Subject: open laser cutter for 12 m steel plate

We sell and service cutting machines for steel fabricators, shipyards and trailer builders. They want to cut whole plates without parting them first. We need a large-format fiber laser cutter with a working area of 12,000 x 2,500 mm, and expect to sell 40 a year.

Plates arrive by overhead crane, often roughly. The table must be open from above, no higher than 700 mm, and carry 230 kN spread over the working area. Hard landings must not spoil the accuracy: ±0.2 mm on a metre. Both horizontal axes need 80 m/min and 0.8 g. The nozzle must rise 250 mm over the table, and cutting heads weigh up to 5 kg.

The laser gives 6 kW; its fiber may not be bent under 200 mm radius. Nitrogen comes at 25 bar and shop air at 6 bar. The supply is 3 x 380 V, 50 Hz, 26 kW at most. Chiller, gas store and dust collector are the user's.

With its controls the machine must fit 17.5 x 6 m of floor and 2.5 m of height, and weigh under 12.5 t empty. One long side has a free aisle of 2.5 m. No rigid unit may be longer than 5 m, or it won't get into older halls.

The collector draws 6,000 m³/h through a 400 x 200 duct to EN 1505 at floor level, with M8 flange holes on 430 x 230. We want 0.6 m/s of air down through the table where it cuts. One person must clear a week's slag, about 16 kg per metre of table, with no more than 350 N of hand force.

Users fence the area against laser light, but setters work inside. If someone breaks into the path at full speed, the machine must stop within 150 mm.

The maker is a machine builder with machining, fabrication, sheet-metal, finishing and assembly shops, and the trade's usual suppliers of castings, forgings, extrusions, plastics, electronics and motion parts.

## Design

**1. The loads to design for**

- Plate: 230 kN over 30 m² is 7.7 kN/m², plus crane knocks.
- Motion: I estimate 630 kg for the gantry, of which 100 kg is the carriage. At 0.8 g they need 4.9 and 0.8 kN.
- Run-out: at 1.33 m/s the gantry holds ½ x 630 x 1.33² = 560 J.

**2. Keep the plate off the guides**

A single bed for plate and guides passes every crane knock to the guides. Moving the plate under a fixed bridge needs about 24 m of floor; we have 17.5. So a gantry runs on two floor beams, 3,100 mm apart, and the table stands between them on its own feet, at least 50 mm clear of each beam.

**3. Straight rails from short beams**

The 5 m limit gives three 4,080 mm sections and a 1,560 mm rear section a side, in 200 x 350 x 10 box. Feet, 816 mm apart except at the rear, have two levelling screws each. Splice plates are bolted, then reamed and dowelled once the line is true. Guides and racks lie against ground shoulders and start with a short length, so whole ones bridge the beam joints.

**4. A table that burns away cheaply**

- Five frames make 15 bays; 122 loose, toothed slats put their tips at 600 mm.
- The slats sit in 6 mm combs. With 105 mm left under the slots, a comb sees about 51 MPa in an ordinary bay and 70 MPa in the longer last one.
- The middle girder of the last frame reaches about 60 MPa, and its worst foot 16 kN of 25.
- Slats, ridges and shields are bare S235 and lie loose for changing.

**5. Drive 12 m from both sides**

A 63 mm ball screw 12.4 m long whirls below 100 rpm; with 40 mm lead it would need 2,000. Racks have no such limit.

Each side has a module 2 rack, a pinion of 200 mm a turn, a 5:1 reducer and an 11.5 N m servo. Peak force is 2 x 28.7 x 5 x 0.95 / 0.0318 m = 8.6 kN. The gantry takes 4.9 kN, the cable chain about 0.4 and the rotors 0.5. With the carriage at the near end, that rack needs about 3.5 of its 4.3 kN.

The trucks ride on size 30 guides, with blocks 560 mm apart.

**6. A light bridge with thick guide walls**

A steel box with 8 mm walls weighs about the same as the aluminium extrusion I choose, but is too thin for 14 mm threads and needs welded seats. The 210 x 230 mm 6063 section has its seats, shoulders and 20 to 25 mm guide walls built in; 40 machines use 140 m a year.

Under the carriage it sags 981 x 3,100³ / (48 x 69,000 x 1.30 x 10⁸) = 0.07 mm. At 0.8 g it bows about 0.2 mm sideways, so until it is stiffer, fine contours must run at less.

The carriage is milled 6061 plate on size 25 guides. Its 5.4 N m servo gives 2.1 kN peak; about 1 kN is needed. For Z, a 16 x 10 ball screw gives 715 N rated against some 150 N of weight, and a brake holds it without power.

Laser and controls take 18.2 of the 26 kW. From the first cut on, the controller holds the drives to the other 7.8, losses included, while the laser is at full power. This slows fast contours.

**7. Air only where the head cuts**

Spread over the whole table, 1.67 m³/s moves at 0.05 m/s. Each bay is therefore a zone with its own damper to a 400 x 340 duct. One open bay of 0.716 x 2.63 m gets 0.88 m/s. A 25 mm cylinder at 6 bar shuts each damper with 295 N; 1.5 kPa of suction on the 0.09 m² port pulls it off with 135 N.

**8. Slag out under the rail**

Sloping walls lead most of the slag into 15 drawers. A drawer 580 mm wide passes the 606 mm between floor plates and comes out into the aisle, where it is shovelled empty. With a week's slag it weighs 59 kg at most, in the longer last bay; at a friction of 0.5 the pull is 290 N.

**9. A fiber that never bends under 200 mm**

The Y and X chains have 200 mm radius, the Z chain 205, and the fiber lies in their outer layers. A free upper run of the Y chain would span some 6 m, so it is towed 8 mm above its lower run and glides on that and on a deck. Fiber, leads and hoses go from trough to gantry tray, carriage and head.

**10. Stopping**

Light curtains ride front and rear between the gantry's end guards. They and the stop buttons act on a two-channel relay: laser interlock and quick stop at once, torque and gas off after 0.3 s. With the carriage at one end, braking at peak force takes about 82 mm, and 30 ms of switching adds 40. On both horizontal axes, limit switches stand ahead of hydraulic absorbers, which must also stop a drive that fails under power:

- Y: with the carriage at one end, one absorber sees about 350 J, its motor's rotor included, and a push of 4.3 kN over 50 mm, 565 J in all. An M33 takes only 310, so I use M45 for 680 J. Its 60 mm post then bears about 14 kN at 70 MPa.
- X: ½ x 100 x 1.33² = 89 J, at most 28 J for the rotor and 2.1 kN over 19 mm make 157 J. One M20 takes only 125, so two share each end.

**Making, at 40 a year**

- Beams, table frames: sawn box, welded. Guide seats are ground after stress relief.
- Ducts, guards, covers, cabinet, console: mostly laser-cut and folded DC01 or S235, 2 to 4 mm. Folds give stiffness without tooling.
- Slats, 4,880 a year: punched from strip.
- Truck plates: plasma-cut, then ground and drilled after welding.
- Carriage plates, bearing blocks: milled 6061.
- Bought: laser, head, guides, racks, reducers, servos, drives, chains, bellows, absorbers, cylinders, curtains, electrical gear.

**Assembly and service**

1. Set the beams on their floor plates, align, splice, ream and dowel; then anchor the plates.
2. Fit guides, racks, end extensions and trough.
3. Stand the table frames from the front, each duct length in the last one's sleeve. Add outlet, drawers, shields and slats.
4. Fit trucks and crossbeam, square them, then fit the Y drives.
5. Add the carriage with its X drive, then Z unit and head. On all three rack drives, slotted plates and jack screws set the mesh.
6. Add carriage covers, trays, bellows, guards and chains. Pull the lines, then close the lids.
7. Connect cabinet and console, centre the beam, calibrate.

Canopy and pod lids open without parting a line. Hand holes under the duct shields reach the dampers.

**Check against the brief**

- Working area: met; 12,110 x 2,520 mm between switches.
- Table height and load: met; 600 mm, about 70 MPa at the worst comb, where S235 yields at 235. Open from above: met for a 12 m plate, but with the gantry at its rear switch the Z cover stands only 57 mm beyond it; whether rough landings need more rear travel must be worked out.
- ±0.2 mm on a metre: not shown at 0.8 g, where the bow alone takes about 0.2 mm; at less, and after hard landings, to be tested.
- 80 m/min and 0.8 g: force is sufficient; to be tested. Missed near top speed while the laser is at full power: both axes at once need 9.0 kW and Y alone 7.7, before losses, and the supply leaves 7.8.
- Nozzle rise: met, 309 mm at the switch. 5 kg head: met; even on top of the 150 N, its 49 N leave Z over 500 of its 715 N.
- Fiber radius: met, 200 mm or more.
- 25 bar: manifold, valves, regulator and gas hoses are ordered for 30 bar or more, the head for 25; to be tested. Shop air: met while a zone is open; with all dampers shut, 3 kPa of suction would pull with 270 N and leave only 25 N at a full 6 bar, so the cylinders must grow to 32 mm bore, 482 N; these aren't drawn yet.
- Supply: met at rated power; laser 18 kW, servos 4.9 and controls 0.2 make 23.1 kW. Met in short peaks by the controller's limit, 18 + 0.2 + 7.8 = 26.0 kW; to be tested. Without it, both axes accelerating with the laser at full power would take (5.8 + 1) kN x 1.33 m/s = 9.0 kW, which makes 27.2 kW with laser and controls, before losses. Y alone would take 5.8 kN x 1.33 m/s = 7.7 kW, which makes 25.9, and losses would lift that over 26 too.
- Floor and height: met; 15.6 x 5.6 m with the X chain's bend at its farthest, and 2.18 m with Z at its top.
- Mass: estimated at about 11 t; to be weighed.
- Aisle: met, 2.1 m needed. Longest rigid unit: met, 4.09 m.
- Collector flange: met; 400 x 200 outside, M8 holes on 430 x 230. Air speed: 0.88 m/s calculated, 0.74 in the longer last bay, less about 6% leakage and the air that enters over the drawer's front; to be tested.
- Slag pull: 290 N estimated, and some 91 N to lift out a slat; to be tested.
- Stop: about 120 mm estimated where the curtains watch, to be tested; missed above and below their field, and outside the guards, where the cable drop and the X chain's bend pass unwatched.

**Trade-offs I accept**

- Slats stand 85 mm apart, but 221 mm across most cross tubes; small parts can drop there.
- Slag that lands on the flat duct shields, or on the shelf behind the last zone, misses the drawers and must be swept off with the slats out.
- At the rear end of travel, the last 0.9 m of the Y chain carries itself.

**Open points**

The model that follows doesn't have these changes yet, and they hold up its release.

- The curtains watch only 740 to 1,080 mm above the floor, and nothing outside the guards. Taller ones must reach from just over the thickest plate, 100 mm on the 600 mm slats, to the top of the carriage; a hand flat on thinner plate could still pass under them, which the risk assessment must settle. The far guard must enclose the X chain's bend, which now swings up to 0.2 m out past it, and soft safety bumpers on the same relay must lead the guards and the cable drop both ways; their depth has to be worked out from the stopping distance, and the 150 mm tested.
- The crossbeam needs a section stiffer sideways, worked out together with its mass and the drives' force.
- For full speed and acceleration at full laser power, a capacitor store on the drives' DC links must be sized, or the buyer asked for more than 26 kW.
- The damper cylinders need 32 mm bore, with stands and damper holes to suit.

design.py (build123d, millimetres) builds the pieces and their assembly, and ends with product, the parts list, where each made piece names the folder of its shop programs. Part 1 of 6:

FILE: design.py
"""Large-format fiber laser cutter on floor rails, 12,000 x 2,500 mm. x runs along the bed (the trade's Y axis), y across it (X), z up (Z)."""
import math
from collections import defaultdict
from contextlib import contextmanager
from functools import cache
from itertools import product as pairs

from build123d import *


# ---- Directions, threads and sheet
REAR, FRONT, FAR, NEAR, UP, DOWN = (1, 0, 0), (-1, 0, 0), (0, 1, 0), (0, -1, 0), (0, 0, 1), (0, 0, -1)
BOTH = (-1, 1)
PITCH = {3: 0.5, 4: 0.7, 5: 0.8, 6: 1, 8: 1.25, 10: 1.5, 12: 1.75, 20: 2.5}
CLEAR = {3: 3.4, 4: 4.5, 5: 5.5, 6: 6.6, 8: 9, 10: 11, 12: 13.5, 20: 22}
SINK = {3: (6, 3.2), 5: (9, 5.4), 6: (11, 7), 8: (14, 9), 10: (18, 11)}  # counterbore, across and deep
NUT_HOLE, WASHER_T = {4: 5.4, 5: 6.4, 6: 8.7}, {8: 1.6, 10: 2}  # for self-clinching nuts; ISO 7089
SHEET, STOUT, HEAVY, PLATE, LEAD_IN, LONG_BEND = 2, 3, 4, 12, 0.5, 4  # long folds are air-bent on a wider die
EDGE_BREAK = 0.3  # the cut edges of all sheet are broken by hand before folding and coating, and drawn square


def row(count, pitch, middle=0):
    return [middle + (k - (count - 1) / 2) * pitch for k in range(count)]


def grid(xs, ys, zs):
    return list(pairs(xs, ys, zs))


# ---- Axes: travel from the pose as drawn
# The ranges run from buffer to buffer. Between the limit switches Y has 12,110, X 2,520 and Z 319, down to 10 under the slat tips.
Y_RANGE, X_RANGE, Z_RANGE, FOCUS_RANGE = (-830, 11520), (-1650, 1030), (-70, 265), (-10, 10)
SWITCH_AHEAD, X_SWITCH_AHEAD, Z_SWITCH_AHEAD = 120, 80, 8  # from full speed, with their rotors and 10 ms of delay, the axes stop in 94, 75 and 7
PINION_TURN, MODULE, GEAR_RATIO, Z_LEAD = 200, 2, 5, 10  # mm a turn of the 30-tooth helical pinion

# ---- Rail beams; a section is drawn about its middle, with +y outward
LENGTH, RAIL_Y, RAIL_START, BAY = 15600, 1550, 780, 816
SECTION, REAR_SECTION, REAR_SEAT, JOINT_GAP = 5 * BAY, 1560, 1440, 1
RAIL_END = RAIL_START + 3 * SECTION + REAR_SECTION
TUBE_W, TUBE_H, TUBE_WALL = 200, 350, 10
SEAT_Z, SEAT_STOCK, SEAT_W, SEAT_Y = 580, 20, 120, 15  # a flat bar; its inner edge stays 3 behind the pinion's tips
SHOULDER, GROUND_OFF = 3, 0.5  # guides and racks are pushed against ground shoulders; beams are straightened to 0.3 before they are ground
PLUG_WELD, PLUG_PITCH = 13, 240
SEAT_T = SEAT_STOCK - GROUND_OFF
TUBE_Z, TUBE_SIDE = SEAT_Z - SEAT_T - TUBE_H, TUBE_W / 2
SPLICE_L, SPLICE_H, SPLICE_Z, SPLICE_PITCH = 200, 150, 245, 100  # plates inside and under each joint
SPLICE_DOWEL, SPLICE_DOWEL_XS = (12, 22), (25, 80)  # two in each tube, reamed through plate and tube together with the sections lined up
CLIP_XS = {SECTION: [s * x for x in (260, 1020, 1780) for s in BOTH], REAR_SECTION: [-600, -150, 150, 600]}
CLIP_Z, DUCT_Z, DUCT_W, DUCT_H, REAR_DUCT, DUCT_HOLE_X = 158, 95, 60, 80, 976, 1440
LUG_XS, LUG_Z = [x + d for x in row(4, BAY) + row(2, SECTION - 320) for d in (-20, 20)], 200  # lifting-lug holes, closed by their bolts
DUCT_PAD, DUCT_PAD_XS = (115, (60, 176)), row(7, 2020, 7490)  # long, and its limits over the tube's underside; behind the near duct
BOX_X, BOX_L, BOX_W, BOX_Z, BOX_SCREW_XS, BOX_LIP = 485, 570, 150, 155, (-185, 185), 28
BOX_DEEP = 120
BOX_INLET = (STOUT + DUCT_W / 2, DUCT_Z - BOX_Z + 15)  # in line with the duct
FLOOR_PLATE, FOOT_BAR, FOOT_SCREW_Y, PAD_D, PAD_H, PAD_COLLAR, PAD_RIM = (210, 500), (140, 400, 25), 160, 90, 50, 44, 14
REAR_FEET = (13730, 14350)
ANCHORS = (150, 456)  # M16, clear of the beam, so that the floor is drilled through the plates once the rail is lined up
END_W, END_ZS, ROOT_T, END_BOLT_Y = 230, (50, 270, 320), 6, 60
FRONT_TRAY, REAR_TRAY = (reach + JOINT_GAP / 2 - PLATE - ROOT_T for reach in (RAIL_START, LENGTH - RAIL_END))
FRONT_CHEEK, REAR_CHEEK = (690, 360), (560, 105)  # long, deep at the root
COVER_W, COVER_Z, COVER_TOP, TRAY_W, TRAY_LIP, FRAME_T, FRAME_SCREW_YS = 250, 566, 645, 260, 52, 12, (-80, 80)
TIE_XS, TIE_W, TIE_H, TIE_TOP, BRACE_X, BRACE_ANGLE = (13650, 14450), 100, 250, 510, 13790, 20
TIE_SPAN, TIE_WALL, TIE_COVER = 2 * RAIL_Y - TUBE_W, 6, (1090, 75, 180)
TIE_SCREWS = grid([0], (-565, 565), (45, 95))
TROUGH_X, TROUGH_Y, TROUGH_Z, TROUGH_H, TROUGH_END = 1400, -1905, 260, 120, 1990
ARM_PITCH, TROUGH_SCREWS = 1224, grid((25, 1249), (-85, 85), [0])
GLIDE_X, GLIDE_L, GLIDE_SCREW_XS, GLIDE_SCREW_Z = 8410, 2380, (590, 1790), 28
BUFFER_Y, POST_T, SWITCH_Y, SWITCH_Z = 180, 60, 175, 530  # a post bears 14 kN at 70 MPa
Y_BUFFER, X_BUFFER = (45, 80, 50, 100), (20, 36, 19, 70)  # shock absorbers: thread, reach from the holder's face, stroke, length behind that face
BUFFER_NUTS = {45: (54, 10), 20: (24, 6)}  # across, high
AISLE_COVER, AISLE_COVER_AT, FLOOR_DUCT, FLOOR_DUCT_X = (170, 50, 860), (5865, -2700), (200, 45, 2450), 6150  # wide, high, long

# ---- Profile guides (rail wide, high, screw, pitch, counterbore; block wide, long, high, screw, pattern across and along)
GUIDES = {30: (28, 26, 8, 80, 12, 60, 98, 45, 8, 40, 40), 25: (23, 22, 6, 60, 9, 48, 84, 40, 6, 35, 35), 20: (20, 17.5, 5, 60, 8.5, 44, 78, 30, 5, 32, 36)}
Y_GUIDE_Y, RACK_W, RACK_H, RACK_PITCH, RACK_HOLE, RACK_LINE = 45, 22, 24, 120, 14, -50  # module 2 rack 24 x 24 for M6, measured from its pitch line
RAIL_CLEAR = CLEAR | {6: 7}  # size 25 rails and the racks have ISO 273 coarse holes, for their long rows of screws
PINION_H, MESH = 30, 31.8  # axis to pitch line, as the jack screw sets it
PINION_TIP, RACK_ROOT = PINION_TURN / math.tau + MODULE, 1.25 * MODULE  # the pinion is drawn to its tips and the rack to its roots

# ---- Table
TABLE_X, TABLE_W, SLAT_TOP, LAST_BAY = RAIL_START + BAY / 2, 2630, 600, 960
CROSS_TOP, CROSS_H, CROSS_W, GIRDER_YS, LEG_W, LEG_INSET, LEG_Z = 520, 150, 100, (-1250, 0, 1250), 80, 60, 110
CROSS_WALL, GIRDER_WALL, LEG_PLATE = 6, 8, (100, 20)
COMB_YS, COMB_TOP, COMB_T, COMB_H, SLAT_CORNER = row(4, 870), 555, 6, 150, 20
RIDGE, SHIELD_L = (70, 6), 710  # loose angles over the cross tubes and the middle girder, changed like the slats
SLAT_T, SLAT_H, SLAT_PITCH, SLAT_NOTCH, TOOTH_PITCH, TOOTH_H, TOOTH_LAND, TEETH = 5, 100, 85, (10, 10), 50, 22, 6, 52
APRON_W, APRON = 2800, [(-3, 0), (-80, 0), (-200, -294), (-175, -385)]  # front panel, from the table's front edge and the slat tips
RIB_YS, APRON_SCREW_XS = (-1200, 0, 1200), (-18, -52)

# ---- Extraction: each bay of the table is a zone, with a damper to the fume duct and a slag drawer
FRAME_L, FRAME_ZONES = 3 * BAY, row(3, BAY)
FRAME_XS = [TABLE_X + (k + 0.5) * FRAME_L for k in range(5)]
ZONE_XS, ZONES_END = [frame + x for frame in FRAME_XS for x in FRAME_ZONES], FRAME_XS[-1] + FRAME_L / 2
FUME_W, FUME_Y, FUME_ZS = 400, -990, (30, CROSS_TOP - CROSS_H)  # the duct hangs under the cross tubes, beside the near girder
FUME_PORT, FUME_PORT_Z, HAND_HOLE = (500, 180), 245, (560, 300)
SLEEVE_L, SLEEVE_TOP, SLEEVE_PLAY, SLEEVE_FLARE, SLEEVE_SCREW = 50, 360, 0.5, (5, 20), (13, 130)
OUTLET_L, OUTLET_H, OUTLET_RIM, OUTLET_FLANGE_T = 1130, 200, 30, 6  # EN 1505 duct 400 x 200, with a 30 flange for M8, to the dust collector
DAMPER_LAP, DAMPER_LIFT, STAND_W = 15, 95, 100  # the damper seats 5 before the end of the cylinder's stroke
CYLINDER, YOKE, CYLINDER_RODS = (93, 138, 42), (91, 10, 38), [(-32, 16, 160), (0, 12, 120), (32, 16, 160)]  # wide, long, high; each rod: place, across, long
CYLINDER_FRONT = FUME_W / 2 - SHEET - STOUT - YOKE[1] - DAMPER_LIFT
CYLINDER_SCREWS, YOKE_SCREWS = grid((-17, 17), (-30, -120), [0]), grid((-39, 39), [0], (-13, 13))
VALVE_BLOCK, VALVE_BLOCK_X, AIR_REGULATOR, AIR_REGULATOR_X, AIR_UNIT_Z, AIR_UNIT_LUG = (120, 50, 70), -150, (50, 50, 130), 1030, 130, 24  # long, deep, high
AIR_HOLE_D, AIR_HOLE_X, AIR_HOLE_Z = 26, 100, 150
DUCT_SHIELD_LIP, DUCT_SHIELD_EAVE = 40, (50, 30)
DRAWER_W, DRAWER_YS, DRAWER_Z, DRAWER_H, DRAWER_FRONT = 580, (-785, 1230), 20, 115, 160  # it passes between the feet of the far rail
DRAWER_LIP, DRAWER_GRIP, DRAWER_PLAY, RUNNER_W = 70, (120, 28), 4, 46
HOPPER_TOP, HOPPER_DRIP, HOPPER_TUCK, HOPPER_PLAY = 378, (268, 170), 145, 1  # from the zone's middle; the drip edge overhangs the drawer's rim

# ---- Trucks; drawn about the middle of the plate, with +y outward
TRUCK_X, TRUCK_L, TRUCK_W, TRUCK_T, Y_BLOCK_XS = 2450, 740, 420, 24, (-280, 280)
TRUCK_Z = SEAT_Z + GUIDES[30][7] + TRUCK_T / 2
Y_DRIVE = (190, RACK_LINE - MESH)
Y_ENDS = [TRUCK_X + s * TRUCK_L / 2 + travel for s, travel in zip(BOTH, Y_RANGE)]
HOOD_L, HOOD_LAP, HOOD_W, SKIRT_SCREW_XS = 315, 40, 270, row(3, 320)
RISER_X, RISER_CAP, RISER_SIDE_Y, BEAM_BOLTS, DOWEL_Y = -80, (210, 340, 19), 140, ((-50, 50), (-90, 90)), -158
DRIVE_PLATE, DRIVE_T, DRIVE_SCREW, JACK, JACK_Y, JACK_SCREW_XS, WASHER = 190, 20, 78, (60, 20), -112, (-20, 20), (40, 4)
PINION_GUARD, PINION_GUARD_SCREWS = (96, 40, 61), grid((-25, 25), [-54], [0])  # wide, from the axis, deep
REDUCER_H, REDUCER_PILOT, REDUCER_SCREW, OUTPUT_D, OUTPUT_L = 135, 80, 100 / 2 / math.sqrt(2), 25, 90  # 120 planetary frame
FLANGE_130, FLANGE_60 = (130, 110, 145 / 2 / math.sqrt(2), 8, 12), (60, 50, 70 / 2 / math.sqrt(2), 5, 7)  # servo: square, pilot, screws, thread, thick
Y_MOTOR_L, X_MOTOR_L, Z_MOTOR_L = 171, 137, 150

# ---- Oil and water blocks
BAR, BAR_SCREWS, BAR_PORTS = (84, 18, 20), grid((-35, 35), [0], [0]), row(5, 12)  # long, wide, high; the outlets look toward +y
TRUCK_BAR, DECK_BAR_X, SLIDE_BAR_ZS = (30, -150), 2, (310, 400)  # under each truck, on the deck, and on the slide for oil and for water
BRUSH, BRUSH_ALONG, BRUSH_FROM_AXIS = (12, 38, 10), 115, 26  # across, long, stud; it wipes the rack's teeth beside the pinion
DECK_OIL_SLOT, SLIDE_OIL_HOLES, TRAY_OIL_HOLE = (-22, 64, 14), [(-48, 158), (48, 158), (0, 212)], (48, 420)

# ---- Crossbeam; it and all on it are drawn from the middle of its lower front edge
BEAM_X, BEAM_Z, BEAM_L, BEAM_W, BEAM_H = 2265, 810, 3496, 210, 230
BEAM_WALLS, BEAM_WEB, BEAM_RIB, BEAM_LANDS = (20, 12, 20, 25), 8, 10, [(35, 75), (135, 175)]  # front, rear, floor, top; it stands on two lands
X_GUIDE_L, TOP_GUIDE_X, FRONT_GUIDE_Z, X_RACK_LINE, X_BLOCK_YS = 3000, 35, 50, 215, (-95, 95)  # the pinion's tips pass 3 behind the beam
BEAM_END_SCREWS = [(x, z) for x in (60, 150) for z in (10, 217.5)]
GUARD_Y, GUARD_LIP, GUARD = BEAM_L / 2 + STOUT, 40, (-643, 435, -115, 430, 130)  # front, rear, bottom, top, bevel
GUARD_SLOTS, SLOT_W, GUARD_RIB_XS = grid(row(3, 125, -372), [0], row(12, 35, 138)), 12, (-91, 250)
WING, WING_SLOTS = (1025, 195, 970, 310), grid(row(3, 168, 760), [0], row(6, 35, 47))  # rear, top, post's front and top
CURTAIN, CURTAIN_Z, CURTAIN_XS, CURTAIN_SCREW_ZS = (32, 46, 390), 100, (-627, 996), (-170, 170)
CHANNEL_X, CHANNEL_Z, CHANNEL_W, CHANNEL_H, CHANNEL_ARM_YS, ARM_SCREW_ZS = 510, 220, 140, 80, (300, 1250), (90, 150)
LID_START, LID_SCREW_YS = 220, (300, 1650)
DROP_W, DROP_Z, DROP_TOP, DROP_NOTCH, DROP_SCREWS = 300, -337, 304, (-20, -130), grid([597], [0], (-80, 165))
DROP_HOLE, DROP_GUSSET = (22, -148, 275), (110, 85)  # across, y, z; long, high
X_STOP, STRIKER = (110, 30, 32), (60, 30)
X_STOP_XS, X_STOP_Z, X_STOP_SCREW_XS = (102, 138), 16, (80, 160)  # two absorbers share each end; the block's bolts hold their 10 kN
FLAT_SWITCH, FLAT_SWITCH_SCREWS, X_SWITCH_X = (32, 20, 8), grid([8], (-6.5, 6.5), [0]), 132  # the striker passes 2 above
PLEAT_OUT, PLEAT_SCREWS = (-48, 238, 5, 285), [(20, 301), (190, 301)]  # beam bellows: front, rear, bottom, top
PUMP_Y, PUMP_Z, PUMP_SCREW_YS, SENSOR_BOX, SENSOR_BOX_Y, SENSOR_SCREW_YS = 800, 120, (-70, 70), (30, 210, 55), -700, (-120, 120)
CURTAIN_LEAD_Y, CURTAIN_LEAD_Z = GUARD_Y - GUARD_LIP / 2, -60

# ---- Cable chains: wide, high, link pitch, bend radius
Y_CHAIN, X_CHAIN, Z_CHAIN = (250, 55, 100, 200), (120, 50, 75, 200), (70, 60, 68, 205)
TROUGH_W, TROUGH_BEND = Y_CHAIN[0] + 5 + 2 * SHEET, 3  # its walls guide the gliding run
Y_CHAIN_END, X_CHAIN_BEND, X_CHAIN_END, CHAIN_SCREW, INLET_X = 8375, 1230, -145, 30, 350
Y_CHAIN_BEND = 1700
GLIDE_Z, TOW_GAP = TROUGH_Z + SHEET + Y_CHAIN[1], 8  # the Y chain is towed just clear of its lower run and the deck, so that its upper run glides on them
TOW_X, TOW_TOP, TOW_BRACKET = 2540, GLIDE_Z + TOW_GAP + Y_CHAIN[1], (125, 40)  # the chain pivots in its end bracket, whose cheeks are: long behind the pin, thick
TOW_SCREWS = grid((TOW_X + 55, TOW_X + 105), (-95, 95), [TOW_TOP])
TOW_ARM_W, TOW_ARM_NOSE, TOW_ARM_LAP = 240, (35, 30), 60  # its nose: behind the pin, high; it reaches so far up into the drop
LOOM_X, MANIFOLD_X, MANIFOLD_SCREWS = 5900, 9330, grid([30], (-100, 30), [0])
Z_CHAIN_X, Z_CHAIN_SKEW, Z_CHAIN_ARCH, Z_CHAIN_SCREW_YS, Z_CHAIN_SHOE = -205, -26, 1002, (-48, 48), 36

# ---- Carriage and Z unit; drawn from the crossbeam's lower front edge, about the carriage's middle
CARRIAGE_Y, CARRIAGE_W, CARRIAGE_T = 310, 290, 25
FACE_X, DECK_Z, DECK_END, FACE_BOTTOM = -GUIDES[25][7], BEAM_H + GUIDES[25][7], 370, -30
DECK_TOP, DECK_SCREW_YS, STRIKER_SCREWS = DECK_Z + CARRIAGE_T, (-120, -40, 40, 120), grid([118], (-110, 110), [0])
BOARD, BOARD_X, BOARD_HOLES, SPACER_H = (80, 130, 1.6), 60, grid((-35, 35), (-60, 0, 60), [0]), 8
SOCKETS, SOCKET_H = {"control": (0, 57), "supply": (0, -57), "head": (32, 44), "brake": (-32, 44), "valve 0": (32, 18), "valve 1": (32, -16), "valve 2": (32, -30), "valve 3": (32, -44),
                     "switch 0": (-32, 18), "switch 1": (-32, -18), "switch 2": (-32, -42)}, 7.7
BASE_X, BASE_T, BASE_W, BASE_ZS, GROOVE = FACE_X - CARRIAGE_T, 35, 180, (-40, 590), (56, 20)
BASE_SCREWS, Z_GUIDE_YS, Z_GUIDE_L, Z_GUIDE_Z, Z_BLOCK_ZS = [(y, z) for y in (-75, 75) for z in (-10, 130, 240)], (-48, 48), 580, 255, (80, 230)
Z_PIN, Z_PIN_ZS = (4, 16), (30, 490)  # the far Z rail is pushed against two pins
RAIL_FACE, SCREW_X = BASE_X - BASE_T, BASE_X - BASE_T + GROOVE[1] - 25
FOOT_Z, FOOT_H, THRUST_Z, THRUST_H, BLOCK_SCREW_YS, BLOCK_SCREW_Z, CAP_SCREW, Z_BUFFER_L = 57, 20, 495, 30, (-19, 19), 9, 15, 13
NUT_Z, NUT_BLOCK_H, NUT_SCREW, NUT_MOUNTS = 160, 47, 38 / 2 / math.sqrt(2), [(y, z) for y in (-18, 18) for z in (8, 22)]
FOOT_BEARING, THRUST_BEARING, THRUST_SPACER, NUT_BORE, BEARING_PROUD = (10, 26, 8), (12, 28, 16), (12.2, 16, 6), 28.1, 0.2  # 6000, and a pair of 7001
COUPLING_Z, MOTOR_PLATE_SCREWS = 547, grid([23], (-55, 55), [0])
SLIDE_BACK, SLIDE_T, SLIDE_W, SLIDE_ZS, SLIDE_STEP = RAIL_FACE - GUIDES[20][7], 25, 144, (20, 490), (275, 12)
SLIDE_FACE = SLIDE_BACK - SLIDE_T
NOZZLE_Z, HEAD_OFFSET, HEAD_L = -158, 57, 408.5
HEAD_SCREWS, HEAD_DOWELS = [(y, z) for y in (-51, 51) for z in (201.5, 288.5)], [(45, 282.5), (-45, 207.5)]  # 102 x 87 and 90 x 75 of the head
HEAD_PIN, HEAD_PIN_PROUD, DIAMOND = (5, 16), 5, (4.97, 1, 30)  # a round pin and a diamond pin, whose tip is: across, land, flank angle
DIAMOND_SHANK, DIAMOND_TIGHT = 4, 0.02  # p6 in H7, pressed in until the tip's shoulder seats
Z_COVER, Z_COVER_SCREW_ZS = (-265, -143, 212, 600), (300, 470)  # front, rear, bottom, top
Z_LID_SCREWS = list(pairs((-50, 50), (450, 478)))  # the lid stays on the slide with the chain when the cover comes off
SIDE = [(-137, -45), (-25, -45), (-25, 264), (370, 264), (410, 335), (590, 365), (590, 610), (-137, 610)]
SIDE_SCREWS, Z_SWITCH_X, Z_SWITCH_ZS = [(-56, 0), (-56, 200), (280, 282.5), (345, 282.5)], -112, (135, 335, 500)
SIDE_STRIP = (-133, -62), (-45, 583)  # doubles the front edge of each side
Z_CAM = (-142, -104), (Z_SWITCH_ZS[0] - Z_RANGE[0] - Z_SWITCH_AHEAD, Z_SWITCH_ZS[2] - Z_RANGE[1] + Z_SWITCH_AHEAD)
Z_CAM_SCREWS, SWITCH_GAP = [(-136.5, 204), (-136.5, 230)], 2
BULKHEAD_X, BULKHEAD_TOP, BULKHEAD_LIP, BULKHEAD_FOOT_YS, BULKHEAD_OIL_HOLE = 140, 605, 30, (-75, 0, 75), (95, 345)
BULKHEAD_SCREWS, REAR_LAP, REAR_LAP_ZS = [(BULKHEAD_X - 18, z) for z in (345, 440, 530)], 12, (395, 480, 565)
CANOPY, CANOPY_SCREWS = (-140, 615, 585, 780), [(x, 597) for x in (-80, 60, 400)]  # front, rear, bottom, top
CANOPY_LID, POD_LID, LID_LAP = ((-136, 595), (-112, 112)), ((245, 528), (-302, -153)), 18  # over motors, mesh and board, and over the gas valves
CANOPY_LID_SCREWS, POD_LID_SCREWS = grid((-100, 230, 560), (-103, 103), [CANOPY[3]]), grid((254, 519), (-275, -180), [CANOPY[3]])
POD, SHELF_SCREWS, VALVE_XS, VALVE_Y = (90, 535, 160, 780), [(x, 562) for x in (150, 320, 495)], row(4, 66, 386), -205  # front, rear, wide, top
LEDGE_SCREWS, LOOM_WINDOW, VALVE_PORT, VALVE_H, Z_LEAD_HOLE = [(470, 560), (550, 560)], (CHANNEL_W + 6, 675), 52, 115, 32
VALVE_BODY, CHECK_TEE = (44, 52), 44  # a check valve's tee stands so far from its solenoid valve

# ---- Cabinet; drawn from its lower front corner on the side away from the bed
CABINET_AT, CABINET, CABINET_R, BAND = (5140, -3545, 135), (950, 850, 1410), 50, 330
SEAM_ZS, DOOR_INSET, CASTOR_SPOTS = (680, 985), 28, grid((70, 860), (70, 770), [0])
DOOR_XS, DOOR_ZS, DOOR_DEEP, DOOR_GAP = (DOOR_INSET, CABINET[0] - DOOR_INSET), (DOOR_INSET + 5, CABINET[2] - DOOR_INSET), 16, 1
HANDLE, HANDLE_SCREW_ZS, LOCK_HOLE = (865, 795), (-45, 45), 16
HINGE_X, HINGE_ZS, HINGE_SCREW_ZS = 17, (200, 710, 1220), (-32, 32)
GASKET_W, FILTER_MAT = 18, ((85, 545), (115, 565), 10)  # across, up, thick
VENTS = [(x + 30 * (k % 2), z) for k, z in enumerate(row(18, 24, 340)) for x in row(7, 60, 300)]
HATCH, HATCH_SCREW_YS = (635, 150, 300, 160), (-135, 135)  # y, z, wide, high
DESK_DEPTH, BUTTON_Z, STOP_Y, BUTTON_YS, BEACON = 18, 885, 290, row(5, 42, 150), (150, 190)
FAN_YS, FAN_Z, FAN_SCREWS = (165, 590), 860, grid([0], (-52.5, 52.5), (-52.5, 52.5))
LOOM_GLANDS, MAINS_GLAND, FIBER_GLAND, WATER_GLANDS = [(650, 80), (740, 80), (560, 80)], (895, 175), (865, 430), [(900, 560), (900, 660)]
GLAND_SPOTS = LOOM_GLANDS + [MAINS_GLAND, FIBER_GLAND] + WATER_GLANDS
MAIN_SWITCH, MAIN_SWITCH_Z, MAIN_SWITCH_SCREWS = (75, 70, 80), 500, grid([0], (-24, 24), (-24, 24))  # on the back, 48 x 48 fixing
PASS_ZS, EARTH_STUD = (140, 700), (200, 112)  # cable slots in the partition, and the floor's earth point
GEAR = {"Y servo drive": (100, 180, 180, [(170, 1130), (310, 1130)]), "X servo drive": (70, 160, 180, [(440, 1130)]), "Z servo drive": (45, 160, 170, [(550, 1130)]),
        "Height controller": (120, 160, 50, [(720, 1130)]), "Breaker group": (280, 90, 75, [(260, 830)]), "Contactor": (75, 120, 120, [(490, 830), (760, 500)]),
        "Safety relay": (45, 100, 115, [(600, 830)]), "Power supply": (65, 125, 115, [(720, 830)]), "Line filter": (90, 250, 100, [(190, 480)]),
        "Terminal board": (300, 120, 45, [(520, 500)]), "Drive breakers": (200, 90, 75, [(400, 290)]), "Fuse block": (90, 90, 75, [(630, 290)]),
        "Braking resistor": (200, 40, 60, [(190, 1300), (420, 1300)])}  # wide, high, deep, places on the partition
SOURCE, SOURCE_AT, SOURCE_SCREWS = (700, 440, 620), (450, 590), grid((-365, 365), (-90, 90), [0])

# ---- Console; drawn from the floor under the middle of its front edge
CONSOLE_AT, CONSOLE_W, PLINTH, PLINTH_FEET = (2510, -3035, 0), 580, (350, 55, 115), grid((25, 325), (-255, 255), [0])  # deep, bottom, top
COLUMN_XS, COLUMN_TOP, COLUMN_LEAN, COLUMN_SEAM, TILT = (6, 120), 1045, 1, 40, 54  # front and back at the plinth; both lean inward
SCREEN_CASE, SCREEN, SCREEN_U, VESA_100 = (510, 95), (370, 490), 300, grid((-50, 50), (-50, 50), [0])
CONSOLE_STOP, CONSOLE_START, KEY_SHELF, KEY_SCREWS = (62, -130), (62, -195), (225, 960, 50), [(22, 16), (22, 40)]  # deep, floor, lip
PLINTH_HOLE_X, USB_HOLE = 70, (-10, 60)  # for the console's leads


# ---- Features that all pieces share
def block(xs, ys, zs, mode=Mode.ADD):
    """A box between two limits on each axis."""
    with Locations([tuple(sum(limits) / 2 for limits in (xs, ys, zs))]):
        Box(*(abs(b - a) for a, b in (xs, ys, zs)), mode=mode)


def about(size, middle=0):
    return middle - size / 2, middle + size / 2


def pegs(d, spots, way, length, mode=Mode.ADD):
    """A cylinder from each spot along way."""
    with Locations(*[Plane(origin=spot, z_dir=way) for spot in spots]):
        Cylinder(d / 2, length, align=(Align.CENTER, Align.CENTER, Align.MIN), mode=mode)


def holes(d, spots, way, depth):
    pegs(d, spots, way, depth, Mode.SUBTRACT)


def blind_threads(size, spots, way, depth):
    """Tapped to depth, with the core hole two pitches deeper."""
    holes(size, spots, way, depth)
    holes(round(size - PITCH[size] + 0.01, 1), spots, way, depth + 2 * PITCH[size])


def sunk_holes(size, spots, way, depth):
    holes(CLEAR[size], spots, way, depth)
    holes(SINK[size][0], spots, way, SINK[size][1])


def seat(d, spot, way, depth):
    """A bore with a lead-in at its mouth."""
    holes(d, [spot], way, depth)
    with Locations(Plane(origin=spot, z_dir=way)):
        Cone(d / 2 + LEAD_IN, d / 2, LEAD_IN, align=(Align.CENTER, Align.CENTER, Align.MIN), mode=Mode.SUBTRACT)


def outline(corners):
    """A face through corners (u, v), or (u, v, radius) where they are rounded."""
    points, edges, ends = [Vector(*corner[:2]) for corner in corners], [], []
    for k, corner in enumerate(corners):
        here, radius = points[k], corner[2] if len(corner) > 2 else 0
        back, on = (points[k - 1] - here).normalized(), (points[(k + 1) % len(points)] - here).normalized()
        half = math.radians(back.get_angle(on)) / 2
        setback = radius / math.tan(half) if radius else 0
        ends.append((here + back * setback, here + (back + on).normalized() * (radius / math.sin(half) - radius) if radius else None, here + on * setback))
    for (start, middle, end), following in zip(ends, ends[1:] + ends[:1]):
        if middle is not None:
            edges.append(Edge.make_three_point_arc(start, middle, end))
        if (following[0] - end).length > 1e-6:
            edges.append(Edge.make_line(end, following[0]))
    return Face(Wire(edges))


def prism(plane, face, length, mode=Mode.ADD):
    extrude(plane * face, length, dir=plane.z_dir, mode=mode)


def strip(path, t, radius=None):
    """The section of a bent strip whose metal lies left of the path; the inner radius is one thickness unless given."""
    radius, points = radius or t, [Vector(*point) for point in path]
    ways = [(b - a).normalized() for a, b in zip(points, points[1:])]
    right, left = [], []
    for point, before, after in zip(points, ways[:1] + ways, ways + ways[-1:]):
        turn, mitre = before.cross(after).Z, (before + after).normalized()
        other = point + Vector(-mitre.Y, mitre.X) * (t / mitre.dot(after))
        radii = (0, 0) if abs(turn) < 1e-9 else (radius + t, radius) if turn > 0 else (radius, radius + t)
        right.append((point.X, point.Y, radii[0]))
        left.append((other.X, other.Y, radii[1]))
    return outline(right + left[::-1])


def panel(plane, corners, t, flanges):
    """A sheet on the plane, with flanges {edge: [(length, angle), ...]}; edge k runs from corner k to the next, and a positive angle folds up."""
    points = [Vector(*corner) for corner in corners]
    sense = math.copysign(1, sum(a.cross(b).Z for a, b in zip(points, points[1:] + points[:1])))
    ways = [(b - a).normalized() for a, b in zip(points, points[1:] + points[:1])]
    outs = [Vector(way.Y, -way.X) * sense for way in ways]
    angles = [flanges[k][0][1] if k in flanges else 0 for k in range(len(points))]
    backs = [(2 * t if angle > 0 else t) * math.tan(math.radians(abs(angle)) / 2) for angle in angles]
    flat = [point + (ways[k] * backs[k - 1] - ways[k - 1] * backs[k]) * (sense / ways[k - 1].cross(ways[k]).Z) for k, point in enumerate(points)]
    prism(plane, outline([(point.X, point.Y) for point in flat]), t)
    for k, folds in flanges.items():
        reliefs = [3 * t * (other in flanges and ways[other].dot(ways[k]) > 0.1) for other in ((k - 1) % len(flat), (k + 1) % len(flat))]  # where two flanges meet at a blunt corner
        start, end = (flat[k] + ways[k] * reliefs[0], flat[(k + 1) % len(flat)] - ways[k] * reliefs[1])[::int(-sense)]
        path, heading = [(0, 0), (backs[k], 0)], 0
        for length, angle in folds:
            heading += math.radians(angle)
            path.append((path[-1][0] + length * math.cos(heading), path[-1][1] + length * math.sin(heading)))
        root = Plane(plane.location * Plane(origin=start, x_dir=outs[k], z_dir=end - start).location)
        prism(root, strip(path, t), (end - start).length)


def rectangle(us, vs):
    """Corners whose edges 0 to 3 lie at low v, high u, high v and low u."""
    return [(us[0], vs[0]), (us[1], vs[0]), (us[1], vs[1]), (us[0], vs[1])]


def rounded(us, vs, radius):
    return outline([(*corner, radius) for corner in rectangle(us, vs)])


def slots(plane, spots, length, width, depth):
    extrude([plane * rounded(about(length, u), about(width, v), width / 2) for u, v in spots], depth, dir=plane.z_dir, mode=Mode.SUBTRACT)


def side_view(y):
    """The plane (x, z) at y; it looks toward -y."""
    return Plane.XZ.offset(-y)


def end_view(x):
    """The plane (y, z) at x; it looks toward +x."""
    return Plane.YZ.offset(x)


def plan(z):
    return Plane.XY.offset(z)


def underside(z):
    """The plane (x, -y) at z; it looks down."""
    return Plane(origin=(0, 0, z), x_dir=REAR, z_dir=DOWN)


def box_section(plane, w, h, wall, length):
    """Cold-formed hollow section about the plane's origin."""
    prism(plane, rounded(about(w), about(h), 2 * wall) - rounded(about(w - 2 * wall), about(h - 2 * wall), wall), length)


def turned(profile):
    """A solid of revolution about z from (radius, z) corners."""
    revolve(Plane.XZ * outline(profile), Axis.Z)


def mirrored(part):
    with BuildPart() as piece:
        add(part.mirror(Plane.XZ))
    return piece.part


def guide_holes(size, length):
    return row(round((length - 40) / GUIDES[size][3] + 0.6), GUIDES[size][3])


def rack_holes(length):
    return row(round(length / RACK_PITCH), RACK_PITCH)


def block_holes(size, middles):
    """(along, across) of the screws in guide blocks at these places along their rail."""
    return [(along, across) for middle in middles for along in row(2, GUIDES[size][10], middle) for across in row(2, GUIDES[size][9])]


def square(half, z=0):
    return grid((-half, half), (-half, half), [z])


# ==== Rail beams
def make_rail_tube(length=SECTION):
    with BuildPart() as tube:
        box_section(Plane(origin=((JOINT_GAP - length) / 2, 0, TUBE_H / 2), x_dir=FAR, z_dir=REAR), TUBE_W, TUBE_H, TUBE_WALL, length - JOINT_GAP)
        holes(10, grid(row(2, length - SPLICE_PITCH), [-TUBE_SIDE], row(2, SPLICE_PITCH, SPLICE_Z)), FAR, TUBE_WALL)
        holes(10, grid(row(2, length - SPLICE_PITCH), row(2, SPLICE_PITCH), [0]), UP, TUBE_WALL)
        dowels = [s * (length / 2 - x) for x in SPLICE_DOWEL_XS for s in BOTH]
        holes(SPLICE_DOWEL[0], grid(dowels, [-TUBE_SIDE], [SPLICE_Z]), FAR, TUBE_WALL)
        holes(SPLICE_DOWEL[0], grid(dowels, [0], [0]), UP, TUBE_WALL)
        holes(8, grid(CLIP_XS[length], [TUBE_SIDE], [CLIP_Z]), NEAR, TUBE_WALL)
        if length == SECTION:
            holes(10, grid(LUG_XS, [TUBE_SIDE], [LUG_Z]), NEAR, TUBE_WALL)
        else:
            holes(6, grid([s * (BOX_X + x) for x in BOX_SCREW_XS for s in BOTH], [TUBE_SIDE], row(2, BOX_W + BOX_LIP, BOX_Z)), NEAR, TUBE_WALL)
    return tube.part


def make_rear_rail_tube():
    return make_rail_tube(REAR_SECTION)


SEAT_LAND = (RACK_LINE + RACK_W, Y_GUIDE_Y - GUIDES[30][0] / 2)  # under the shoulder bar, between the rack's back and the rail's flank


def make_guide_seat(length=SECTION):
    with BuildPart() as flat:
        block(about(length - JOINT_GAP), about(SEAT_W, SEAT_Y), (-SEAT_T, 0))
        block(about(length - JOINT_GAP), SEAT_LAND, (0, GROUND_OFF))
        blind_threads(8, grid(guide_holes(30, length), [Y_GUIDE_Y], [0]), DOWN, 13)
        blind_threads(6, grid(rack_holes(length), [RACK_LINE + RACK_HOLE], [0]), DOWN, 11)
    return flat.part


def make_rear_guide_seat():
    return make_guide_seat(REAR_SEAT)


def make_shoulder_bar(length=SECTION):
    """Plug-welded to the seat through its holes, so that no bead stands beside rail or rack; its flanks are ground with the seat, in one setting."""
    with BuildPart() as bar:
        block(about(length - JOINT_GAP), SEAT_LAND, (GROUND_OFF, GROUND_OFF + SHOULDER))
        holes(PLUG_WELD, grid(row(length // PLUG_PITCH, PLUG_PITCH), [sum(SEAT_LAND) / 2], [GROUND_OFF]), UP, SHOULDER)
    return bar.part


def make_rear_shoulder_bar():
    return make_shoulder_bar(REAR_SEAT)


SPLICE_DOWELS = [(s * x, 0, 0) for x in SPLICE_DOWEL_XS for s in BOTH]


def make_splice_plate():
    with BuildPart() as plate:
        with BuildSketch():
            RectangleRounded(SPLICE_L, SPLICE_H, 10)
            with GridLocations(SPLICE_PITCH, SPLICE_PITCH, 2, 2):
                Circle(CLEAR[12] / 2, mode=Mode.SUBTRACT)  # M10, with room to line the sections up
        extrude(amount=PLATE)
        holes(SPLICE_DOWEL[0], SPLICE_DOWELS, UP, PLATE)
    return plate.part


def make_floor_plate():
    with BuildPart() as plate:
        with BuildSketch():
            RectangleRounded(*FLOOR_PLATE, 6)
            with GridLocations(*ANCHORS, 2, 2):
                Circle(9, mode=Mode.SUBTRACT)
        extrude(amount=PLATE)
    return plate.part


def make_foot_pad():
    with BuildPart() as pad:
        turned([(0, 0), (PAD_D / 2, 0), (PAD_D / 2, PAD_RIM), (PAD_COLLAR / 2, PAD_H), (0, PAD_H)])
        holes(20, [(0, 0, 0)], UP, PAD_H)
    return pad.part


def make_foot_bar():
    with BuildPart() as bar:
        block(about(FOOT_BAR[0]), about(FOOT_BAR[1]), (-FOOT_BAR[2], 0))
        holes(CLEAR[20], grid([0], row(2, 2 * FOOT_SCREW_Y), [0]), DOWN, FOOT_BAR[2])
    return bar.part


def make_end_plate():
    with BuildPart() as plate:
        prism(end_view(0), rounded(about(END_W), (TUBE_H - FRONT_CHEEK[1], TUBE_H), 6), PLATE)
        holes(12, grid([0], (-END_BOLT_Y, END_BOLT_Y), END_ZS), REAR, PLATE)
        holes(40, [(0, 0, TUBE_H / 2)], REAR, PLATE)
    return plate.part


def make_front_root(depth=FRONT_CHEEK[1], zs=END_ZS[::2]):
    with BuildPart() as root:
        block((0, ROOT_T), about(END_W), (TUBE_H - depth, TUBE_H))
        holes(CLEAR[12], grid([0], (-END_BOLT_Y, END_BOLT_Y), zs), REAR, ROOT_T)
    return root.part


def make_rear_root():
    return make_front_root(REAR_CHEEK[1], END_ZS[1:])


def make_front_cheek(size=FRONT_CHEEK):
    with BuildPart() as cheek:
        prism(side_view(HEAVY / 2), outline([(0, 0), (0, -size[1]), (25, -size[1]), (size[0], -10), (size[0], 0)]), HEAVY)
    return cheek.part


def make_rear_cheek():
    return make_front_cheek(REAR_CHEEK)


def make_front_tray(length=FRONT_TRAY):
    """Carries the bellows where it is pushed together beyond the rail."""
    floor = TUBE_Z + TUBE_H
    with BuildPart() as tray:
        panel(plan(0), rectangle((0, length), about(TRAY_W)), SHEET, {0: [(TRAY_LIP, 90)], 1: [(COVER_TOP - floor, 90)], 2: [(TRAY_LIP, 90)]})
        holes(CLEAR[5], grid([length], FRAME_SCREW_YS, [COVER_TOP - 12 - floor]), FRONT, SHEET)
    return tray.part


def make_rear_tray():
    return make_front_tray(REAR_TRAY)


def make_tie_tube():
    with BuildPart() as tube:
        box_section(side_view(TIE_SPAN / 2), TIE_W, TIE_H, TIE_WALL, TIE_SPAN)
        holes(6, [(TIE_W / 2, y, z) for _, y, z in TIE_SCREWS], FRONT, TIE_WALL)
    return tube.part


def make_tie_strut():
    with BuildPart() as strut:
        box_section(end_view(0), TIE_W, TIE_H, TIE_WALL, TIE_XS[1] - TIE_XS[0] - TIE_W)
    return strut.part


BRACE, BRACE_L = (80, 200, 6), (TIE_SPAN - TIE_W) / 2 / math.cos(math.radians(BRACE_ANGLE))


def make_tie_brace():
    lean = 100 * math.tan(math.radians(BRACE_ANGLE))
    with BuildPart() as brace:
        box_section(end_view(-50), *BRACE, BRACE_L + 100)
        prism(plan(-TIE_H), outline([(-lean, -100), (BRACE_L - lean, -100), (BRACE_L + lean, 100), (lean, 100)]), 2 * TIE_H, Mode.INTERSECT)
    return brace.part


def make_tie_cover():
    """A hat-shaped shield on the back of the rear tie."""
    half, depth, height = TIE_COVER[0] / 2, TIE_COVER[1], TIE_COVER[2]
    with BuildPart() as cover:
        prism(plan(15), strip([(0, half + 40), (0, half - SHEET), (depth - SHEET, half - SHEET), (depth - SHEET, SHEET - half), (0, SHEET - half), (0, -half - 40)], SHEET), height)
        holes(CLEAR[6], TIE_SCREWS, REAR, SHEET)
    return cover.part


def make_duct(length=SECTION - 4):
    with BuildPart() as duct:
        box_section(end_view(-length / 2), DUCT_W, DUCT_H, SHEET, length)
        if length > REAR_DUCT:
            holes(16, grid((-DUCT_HOLE_X, DUCT_HOLE_X), [0], [DUCT_H / 2]), DOWN, DUCT_H)  # limit switch leads
    return duct.part


def make_rear_duct():
    return make_duct(REAR_DUCT)


def make_duct_clip():
    with BuildPart() as clip:
        prism(side_view(STOUT), rounded(about(50), (-90, 18), 8), STOUT)
        holes(CLEAR[8], [(0, 0, 0)], FAR, STOUT)
    return clip.part


def make_duct_pad():
    with BuildPart() as pad:
        prism(side_view(STOUT), rounded(about(DUCT_PAD[0]), DUCT_PAD[1], 5), STOUT)
    return pad.part


def make_junction_box():
    side = [(BOX_DEEP - 2 * SHEET, 90), (BOX_LIP, -90)]
    with BuildPart() as box:
        panel(side_view(BOX_DEEP - SHEET), rectangle(about(BOX_L), about(BOX_W)), SHEET, {0: side, 2: side})
        holes(CLEAR[6], grid(BOX_SCREW_XS, [0], row(2, BOX_W + BOX_LIP)), FAR, SHEET)
        slots(plan(BOX_W / 2 - SHEET), [(RAIL_END - REAR_SECTION / 2 + BOX_X - Y_ENDS[1] + SWITCH_AHEAD, SWITCH_Y - TUBE_SIDE)], 46, 12, SHEET)  # limit switch lead
    return box.part


def make_junction_end():
    with BuildPart() as end:
        prism(end_view(0), outline([(0, SHEET - BOX_W / 2), (BOX_DEEP - 2 * SHEET, SHEET - BOX_W / 2, SHEET), (BOX_DEEP - 2 * SHEET, BOX_W / 2 - SHEET, SHEET), (0, BOX_W / 2 - SHEET)]), SHEET)
        holes(26, [(0, *BOX_INLET)], REAR, SHEET)
    return end.part


def make_trough(length=2 * ARM_PITCH):
    half = TROUGH_W / 2
    with BuildPart() as trough:
        prism(end_view(0), strip([(-half, TROUGH_H), (-half, 0), (half, 0), (half, TROUGH_H)], SHEET, TROUGH_BEND), length - 1)
        holes(CLEAR[6], TROUGH_SCREWS, UP, SHEET)
    return trough.part


def make_anchor_trough():
    """The middle length, where the chain is anchored."""
    with BuildPart() as trough:
        add(make_trough())
        holes(CLEAR[6], grid([Y_CHAIN_END - TROUGH_X - 4 * ARM_PITCH], row(2, 2 * CHAIN_SCREW), [0]), UP, SHEET)
    return trough.part


def glide_screws(start, length):
    """In the outer wall of a trough that starts here."""
    xs = [GLIDE_X + k * GLIDE_L + x - start for k in range(2) for x in GLIDE_SCREW_XS]
    return grid([x for x in xs if 0 < x < length], [-TROUGH_W / 2], [GLIDE_SCREW_Z])


def make_inlet_trough():
    """The cables come up into it from the floor, and the gas and water supplies reach the manifold from below."""
    start = TROUGH_X + 6 * ARM_PITCH
    with BuildPart() as trough:
        add(make_trough())
        prism(plan(0), rounded(about(260, INLET_X), about(220), 20), SHEET, Mode.SUBTRACT)
        prism(plan(0), rounded(about(40, MANIFOLD_X - start + 30), (-80, 10), 8), SHEET, Mode.SUBTRACT)
        holes(NUT_HOLE[5], [(MANIFOLD_X - start + x, y, 0) for x, y, _ in MANIFOLD_SCREWS], UP, SHEET)
        holes(CLEAR[5], glide_screws(start, 2 * ARM_PITCH), FAR, SHEET)
    return trough.part


def make_last_trough():
    with BuildPart() as trough:
        add(make_trough(TROUGH_END))
        holes(CLEAR[5], glide_screws(TROUGH_X + 8 * ARM_PITCH, TROUGH_END), FAR, SHEET)
    return trough.part


def make_glide_deck():
    """Behind the chain's anchor its upper run glides on this, clear of the cables and the manifold"""
    wall, leg, top = SHEET - TROUGH_W / 2, TROUGH_W / 2 - SHEET - LONG_BEND, SHEET + Y_CHAIN[1]
    with BuildPart() as deck:
        prism(end_view(0), strip([(leg, SHEET), (leg, top), (wall, top), (wall, 8)], SHEET, LONG_BEND), GLIDE_L - 1)
        holes(NUT_HOLE[5], grid(GLIDE_SCREW_XS, [wall], [GLIDE_SCREW_Z]), FAR, SHEET)
    return deck.part


ARM_NUTS = [(-x, y - TROUGH_Y - RAIL_Y, TROUGH_Z - TUBE_Z - HEAVY) for x, y, _ in TROUGH_SCREWS[:2]]


def make_trough_arm():
    top, reach = TROUGH_Z - TUBE_Z, -TROUGH_Y - RAIL_Y + TROUGH_W / 2
    with BuildPart() as arm:
        panel(end_view(-45), [(-40, 0), (-40, -30), (20, -70), (130, -70), (reach, top - 30), (reach, top), (TUBE_SIDE, top), (TUBE_SIDE, 0)], HEAVY, {5: [(70, 90)]})
        holes(NUT_HOLE[6], ARM_NUTS, UP, HEAVY)
    return arm.part

def make_aisle_cover():
    """A tread over the loom between cabinet and trough, screwed to the floor"""
    wide, high, long = AISLE_COVER
    top, foot = wide / 2, wide / 2 + high - STOUT
    with BuildPart() as cover:
        prism(side_view(long), strip([(-foot - 30, 0), (-foot, 0), (-top, high - STOUT), (top, high - STOUT), (foot, 0), (foot + 30, 0)], STOUT), long)
        holes(CLEAR[6], grid(row(2, 2 * foot + 36), row(2, long - 120, long / 2), [0]), UP, STOUT)
    return cover.part


def make_floor_duct():
    """Lies on the floor plates between their pads, and keeps slag from the loom under the near rail"""
    wide, high, long = FLOOR_DUCT
    with BuildPart() as duct:
        prism(end_view(0), strip([(wide / 2, 0), (wide / 2, high), (-wide / 2, high), (-wide / 2, 0)], SHEET, LONG_BEND), long)
    return duct.part


def make_buffer_post():
    z = TRUCK_Z - TUBE_Z
    with BuildPart() as post:
        prism(end_view(0), outline([(TUBE_SIDE, 262), (150, 262), (210, 330), (210, z + 30, 15), (148, z + 30, 15), (148, 345), (TUBE_SIDE, 330)]), POST_T)
        holes(Y_BUFFER[0] + 1, [(0, BUFFER_Y, z)], REAR, POST_T)
    return post.part


def make_switch_bracket():
    with BuildPart() as bracket:
        prism(end_view(-30), strip([(SWITCH_Y + 20, 0), (TUBE_SIDE, 0), (TUBE_SIDE, -50)], HEAVY), 60)
        holes(12.5, [(0, SWITCH_Y, 0)], DOWN, HEAVY)
    return bracket.part


# ==== Table
def make_cross_tube(width=CROSS_W):
    with BuildPart() as tube:
        box_section(side_view(TABLE_W / 2), width, CROSS_H, CROSS_WALL, TABLE_W)
    return tube.part


def make_end_cross_tube():
    return make_cross_tube(CROSS_W / 2)


def make_girder(length=3 * BAY):
    with BuildPart() as girder:
        box_section(end_view(1), CROSS_W, CROSS_H, GIRDER_WALL, length - 2)
    return girder.part


def make_last_girder():
    return make_girder(2 * BAY + LAST_BAY)


def make_leg():
    with BuildPart() as leg:
        box_section(plan(0), LEG_W, LEG_W, CROSS_WALL, CROSS_TOP - 2 * CROSS_H - LEG_Z)
    return leg.part


def make_leg_plate():
    with BuildPart() as plate:
        block(about(LEG_PLATE[0]), about(LEG_PLATE[0]), (-LEG_PLATE[1], 0))
        holes(20, [(0, 0, 0)], DOWN, LEG_PLATE[1])
    return plate.part


def make_ridge(length=TABLE_W):
    """An angle laid as a roof: it sheds slag and takes the spent beam."""
    leg, wall = RIDGE
    with BuildPart() as ridge:
        prism(end_view(-length / 2), outline([(0, 0), (leg, 0), (leg, wall), (wall, wall), (wall, leg), (0, leg)]), length)
    return ridge.part


def make_girder_shield():
    return make_ridge(SHIELD_L)


def roof(x, y, top, wall, heading):
    """The place of an angle that sits astride a tube's rounded corners."""
    leg, thick = RIDGE
    corner, foot = 2 * wall, (leg - thick) / math.sqrt(2)
    sunk = corner - math.sqrt(corner ** 2 - (foot - CROSS_W / 2 + corner) ** 2)
    return Pos(x, y, top - sunk + (leg + thick) / math.sqrt(2)) * Rot(0, 0, heading) * Rot(-135, 0, 0)


def slat_row(bay):
    return row(round((bay - CROSS_W) / SLAT_PITCH), SLAT_PITCH)


def make_comb(bay=BAY):
    with BuildPart() as comb:
        with BuildSketch(side_view(COMB_T / 2)):
            Rectangle(bay - CROSS_W, COMB_H, align=(Align.CENTER, Align.MAX))
            with Locations(*[(x, 0) for x in slat_row(bay)]):
                Rectangle(SLAT_T + 1, COMB_TOP - SLAT_TOP + SLAT_H - SLAT_NOTCH[1], align=(Align.CENTER, Align.MAX), mode=Mode.SUBTRACT)
        extrude(amount=COMB_T)
    return comb.part


def make_last_comb():
    return make_comb(LAST_BAY)


def make_slat():
    gap = (TOOTH_PITCH - TOOTH_LAND) / 2
    with BuildPart() as slat:
        with BuildSketch():
            Rectangle(TABLE_W, SLAT_H, align=(Align.CENTER, Align.MIN))
            with Locations(*[(x, SLAT_H) for x in row(TEETH, TOOTH_PITCH)]):
                Polygon((-gap, 0), (0, -TOOTH_H), (gap, 0), align=None, mode=Mode.SUBTRACT)
            with Locations(*[(y, 0) for y in COMB_YS[1:3]]):
                Rectangle(*SLAT_NOTCH, align=(Align.CENTER, Align.MIN), mode=Mode.SUBTRACT)
            with Locations(*[(s * TABLE_W / 2, 0) for s in BOTH]):
                Rectangle(2 * SLAT_CORNER, 2 * SLAT_NOTCH[1], mode=Mode.SUBTRACT)
        extrude(amount=SLAT_T)
    return slat.part


def make_front_panel():
    with BuildPart() as apron:
        prism(side_view(APRON_W / 2), strip(APRON, SHEET, LONG_BEND), APRON_W)
        holes(CLEAR[6], grid(APRON_SCREW_XS, RIB_YS, [0]), DOWN, SHEET)
    return apron.part


def make_panel_rib():
    with BuildPart() as rib:
        panel(side_view(20), [(0, -SHEET), (-72, -SHEET), (-195, -294), (-175, -370), (0, -180)], STOUT, {0: [(38, 90)]})
        holes(NUT_HOLE[6], grid(APRON_SCREW_XS, [0], [-SHEET]), DOWN, STOUT)
    return rib.part


# ==== Extraction; the duct's pieces are drawn from the floor under its centre line
def fume_channel(xs, top):
    """Floor and both walls of a duct."""
    half = FUME_W / 2
    prism(end_view(xs[0]), strip([(-half, top - SHEET), (-half, FUME_ZS[0]), (half, FUME_ZS[0]), (half, top - SHEET)], SHEET, LONG_BEND), xs[1] - xs[0])


def air_unit_screws(size, x=0, y=0, z=0):
    return grid(row(2, size[0] + AIR_UNIT_LUG, x), [y], [z])


def sleeve_screw(y):
    return [(SLEEVE_SCREW[0], y, SLEEVE_SCREW[1])]


FUME_XS, OUTLET_XS, OUTLET_TOP = about(FRAME_L - 2 * JOINT_GAP), (JOINT_GAP, OUTLET_L), FUME_ZS[0] + OUTLET_H
AIR_HOLES = grid([x + AIR_HOLE_X for x in FRAME_ZONES], [-FUME_W / 2], [AIR_HOLE_Z])


def make_fume_duct():
    """The length in one table frame, with a port to each of its zones."""
    with BuildPart() as duct:
        fume_channel(FUME_XS, FUME_ZS[1])
        for x in FRAME_ZONES:
            prism(side_view(FUME_W / 2), rounded(about(FUME_PORT[0], x), about(FUME_PORT[1], FUME_PORT_Z), 15), SHEET, Mode.SUBTRACT)
        holes(AIR_HOLE_D, AIR_HOLES, FAR, SHEET)
        holes(NUT_HOLE[5], air_unit_screws(VALVE_BLOCK, VALVE_BLOCK_X, -FUME_W / 2, AIR_UNIT_Z), FAR, SHEET)
    return duct.part


def make_fume_duct_top():
    """Dampers are fitted, and dust is cleared, through its hand holes."""
    with BuildPart() as top:
        block(FUME_XS, about(FUME_W), (FUME_ZS[1] - SHEET, FUME_ZS[1]))
        for x in FRAME_ZONES:
            prism(plan(FUME_ZS[1] - SHEET), rounded(about(HAND_HOLE[0], x), about(HAND_HOLE[1]), 15), SHEET, Mode.SUBTRACT)
    return top.part


def make_fume_duct_cap(bottom=FUME_ZS[0]):
    with BuildPart() as cap:
        block((0, SHEET), about(FUME_W), (bottom, FUME_ZS[1]))
    return cap.part


def make_outlet_cap():
    """Closes the duct's rear end above the outlet."""
    return make_fume_duct_cap(OUTLET_TOP)


def make_fume_sleeve():
    """Welded round the rear end of each length; the next drops in between its flared tips, on a bead of duct sealant."""
    half, (flare, tip) = (FUME_W + SLEEVE_PLAY) / 2 + SHEET, SLEEVE_FLARE
    side = [(half, FUME_ZS[0] - SHEET), (half, SLEEVE_TOP - tip), (half + flare, SLEEVE_TOP)]
    with BuildPart() as sleeve:
        prism(end_view(-SLEEVE_L / 2), strip([(-y, z) for y, z in side[::-1]] + side, SHEET, LONG_BEND), SLEEVE_L)
        holes(CLEAR[5], sleeve_screw(-half), FAR, 2 * half)
    return sleeve.part


def make_outlet_duct():
    """Passes under the rear ties, clear of them."""
    with BuildPart() as duct:
        fume_channel(OUTLET_XS, OUTLET_TOP)
        holes(NUT_HOLE[5], sleeve_screw(-FUME_W / 2), FAR, FUME_W)
        holes(NUT_HOLE[5], air_unit_screws(AIR_REGULATOR, AIR_REGULATOR_X, -FUME_W / 2, AIR_UNIT_Z), FAR, SHEET)
    return duct.part


def make_outlet_top():
    with BuildPart() as top:
        block(OUTLET_XS, about(FUME_W), (OUTLET_TOP - SHEET, OUTLET_TOP))
    return top.part


def make_outlet_flange():
    """Stands on the floor, and carries the outlet's rear end."""
    with BuildPart() as flange:
        with BuildSketch(end_view(0)):
            RectangleRounded(FUME_W + 2 * OUTLET_RIM, OUTLET_H + 2 * OUTLET_RIM, 6)
            RectangleRounded(FUME_W - 2 * SHEET, OUTLET_H - 2 * SHEET, LONG_BEND, mode=Mode.SUBTRACT)
            with GridLocations(FUME_W + OUTLET_RIM, OUTLET_H + OUTLET_RIM, 2, 2):
                Circle(CLEAR[8] / 2, mode=Mode.SUBTRACT)
        extrude(amount=OUTLET_FLANGE_T)
    return flange.part


def make_cylinder_stand():
    """A shelf from the duct's outer wall, on a leg; both lie edge on to the air."""
    top = FUME_PORT_Z - CYLINDER[2] / 2
    with BuildPart() as stand:
        prism(end_view(-STAND_W / 2), strip([(CYLINDER_FRONT, FUME_ZS[0] + SHEET), (CYLINDER_FRONT, top), (SHEET - FUME_W / 2, top)], HEAVY), STAND_W)
        holes(5, [(x, CYLINDER_FRONT + y, top) for x, y, _ in CYLINDER_SCREWS], DOWN, HEAVY)
    return stand.part


def make_zone_damper():
    """Shuts a port from inside the duct, steel on steel; drawn on the cylinder's yoke."""
    with BuildPart() as damper:
        prism(side_view(STOUT), rounded(*(about(size + 2 * DAMPER_LAP) for size in FUME_PORT), 15), STOUT)
        holes(CLEAR[6], YOKE_SCREWS, FAR, STOUT)
    return damper.part


def make_duct_shield():
    """Lies over a hand hole, hooked behind the duct; it takes the spent beam, its eave keeps slag from the port, and it is changed like the slats."""
    half, top, (reach, fall) = FUME_W / 2 + 2 * HEAVY, FUME_ZS[1] + HEAVY, DUCT_SHIELD_EAVE
    with BuildPart() as shield:
        prism(end_view(-SHIELD_L / 2), strip([(half + reach, top - fall), (half, top), (-half, top), (-half, top - DUCT_SHIELD_LIP)], HEAVY), SHIELD_L)
    return shield.part


def make_rear_zone_wall():
    """Parts a zone from the next, sheds slag into the drawer, and carries the drawer on its lowest fold; drawn from the floor under the zone's middle."""
    side, end = DRAWER_W / 2 + DRAWER_PLAY, GIRDER_YS[2] - CROSS_W / 2
    top, drip = Vector(HOPPER_TOP, 0, FUME_ZS[1] - HOPPER_PLAY), Vector(HOPPER_DRIP[0], 0, HOPPER_DRIP[1])
    down = (drip - top).normalized()
    with BuildPart() as wall:
        prism(side_view(end), strip([(top.X, top.Z), HOPPER_DRIP, (side, HOPPER_TUCK), (side, DRAWER_Z), (side - RUNNER_W, DRAWER_Z)], SHEET, TROUGH_BEND), end - FUME_Y - FUME_W / 2)
        notch = rounded(about(2 * CROSS_H / -down.Z), (-CROSS_W / 2, CROSS_W / 2 + HOPPER_PLAY), 5)  # one flank is welded to the middle girder
        prism(Plane(origin=top, x_dir=down, z_dir=down.cross(Vector(FAR))), notch, SHEET, Mode.SUBTRACT)
    return wall.part


def make_front_zone_wall():
    return mirrored(make_rear_zone_wall())


def make_slag_drawer():
    """Pulled out under the far rail by the slot in its lip; the gap over that lip lets in the air that sweeps the zone."""
    side, front = [(DRAWER_H, 90)], [(DRAWER_FRONT - STOUT, 90), (DRAWER_LIP, -90)]
    with BuildPart() as drawer:
        panel(plan(0), rectangle(about(DRAWER_W), DRAWER_YS), STOUT, {0: side, 1: side, 2: front, 3: side})
        slots(plan(DRAWER_FRONT - STOUT), [(0, DRAWER_YS[1] + DRAWER_LIP / 2)], *DRAWER_GRIP, STOUT)
    return drawer.part
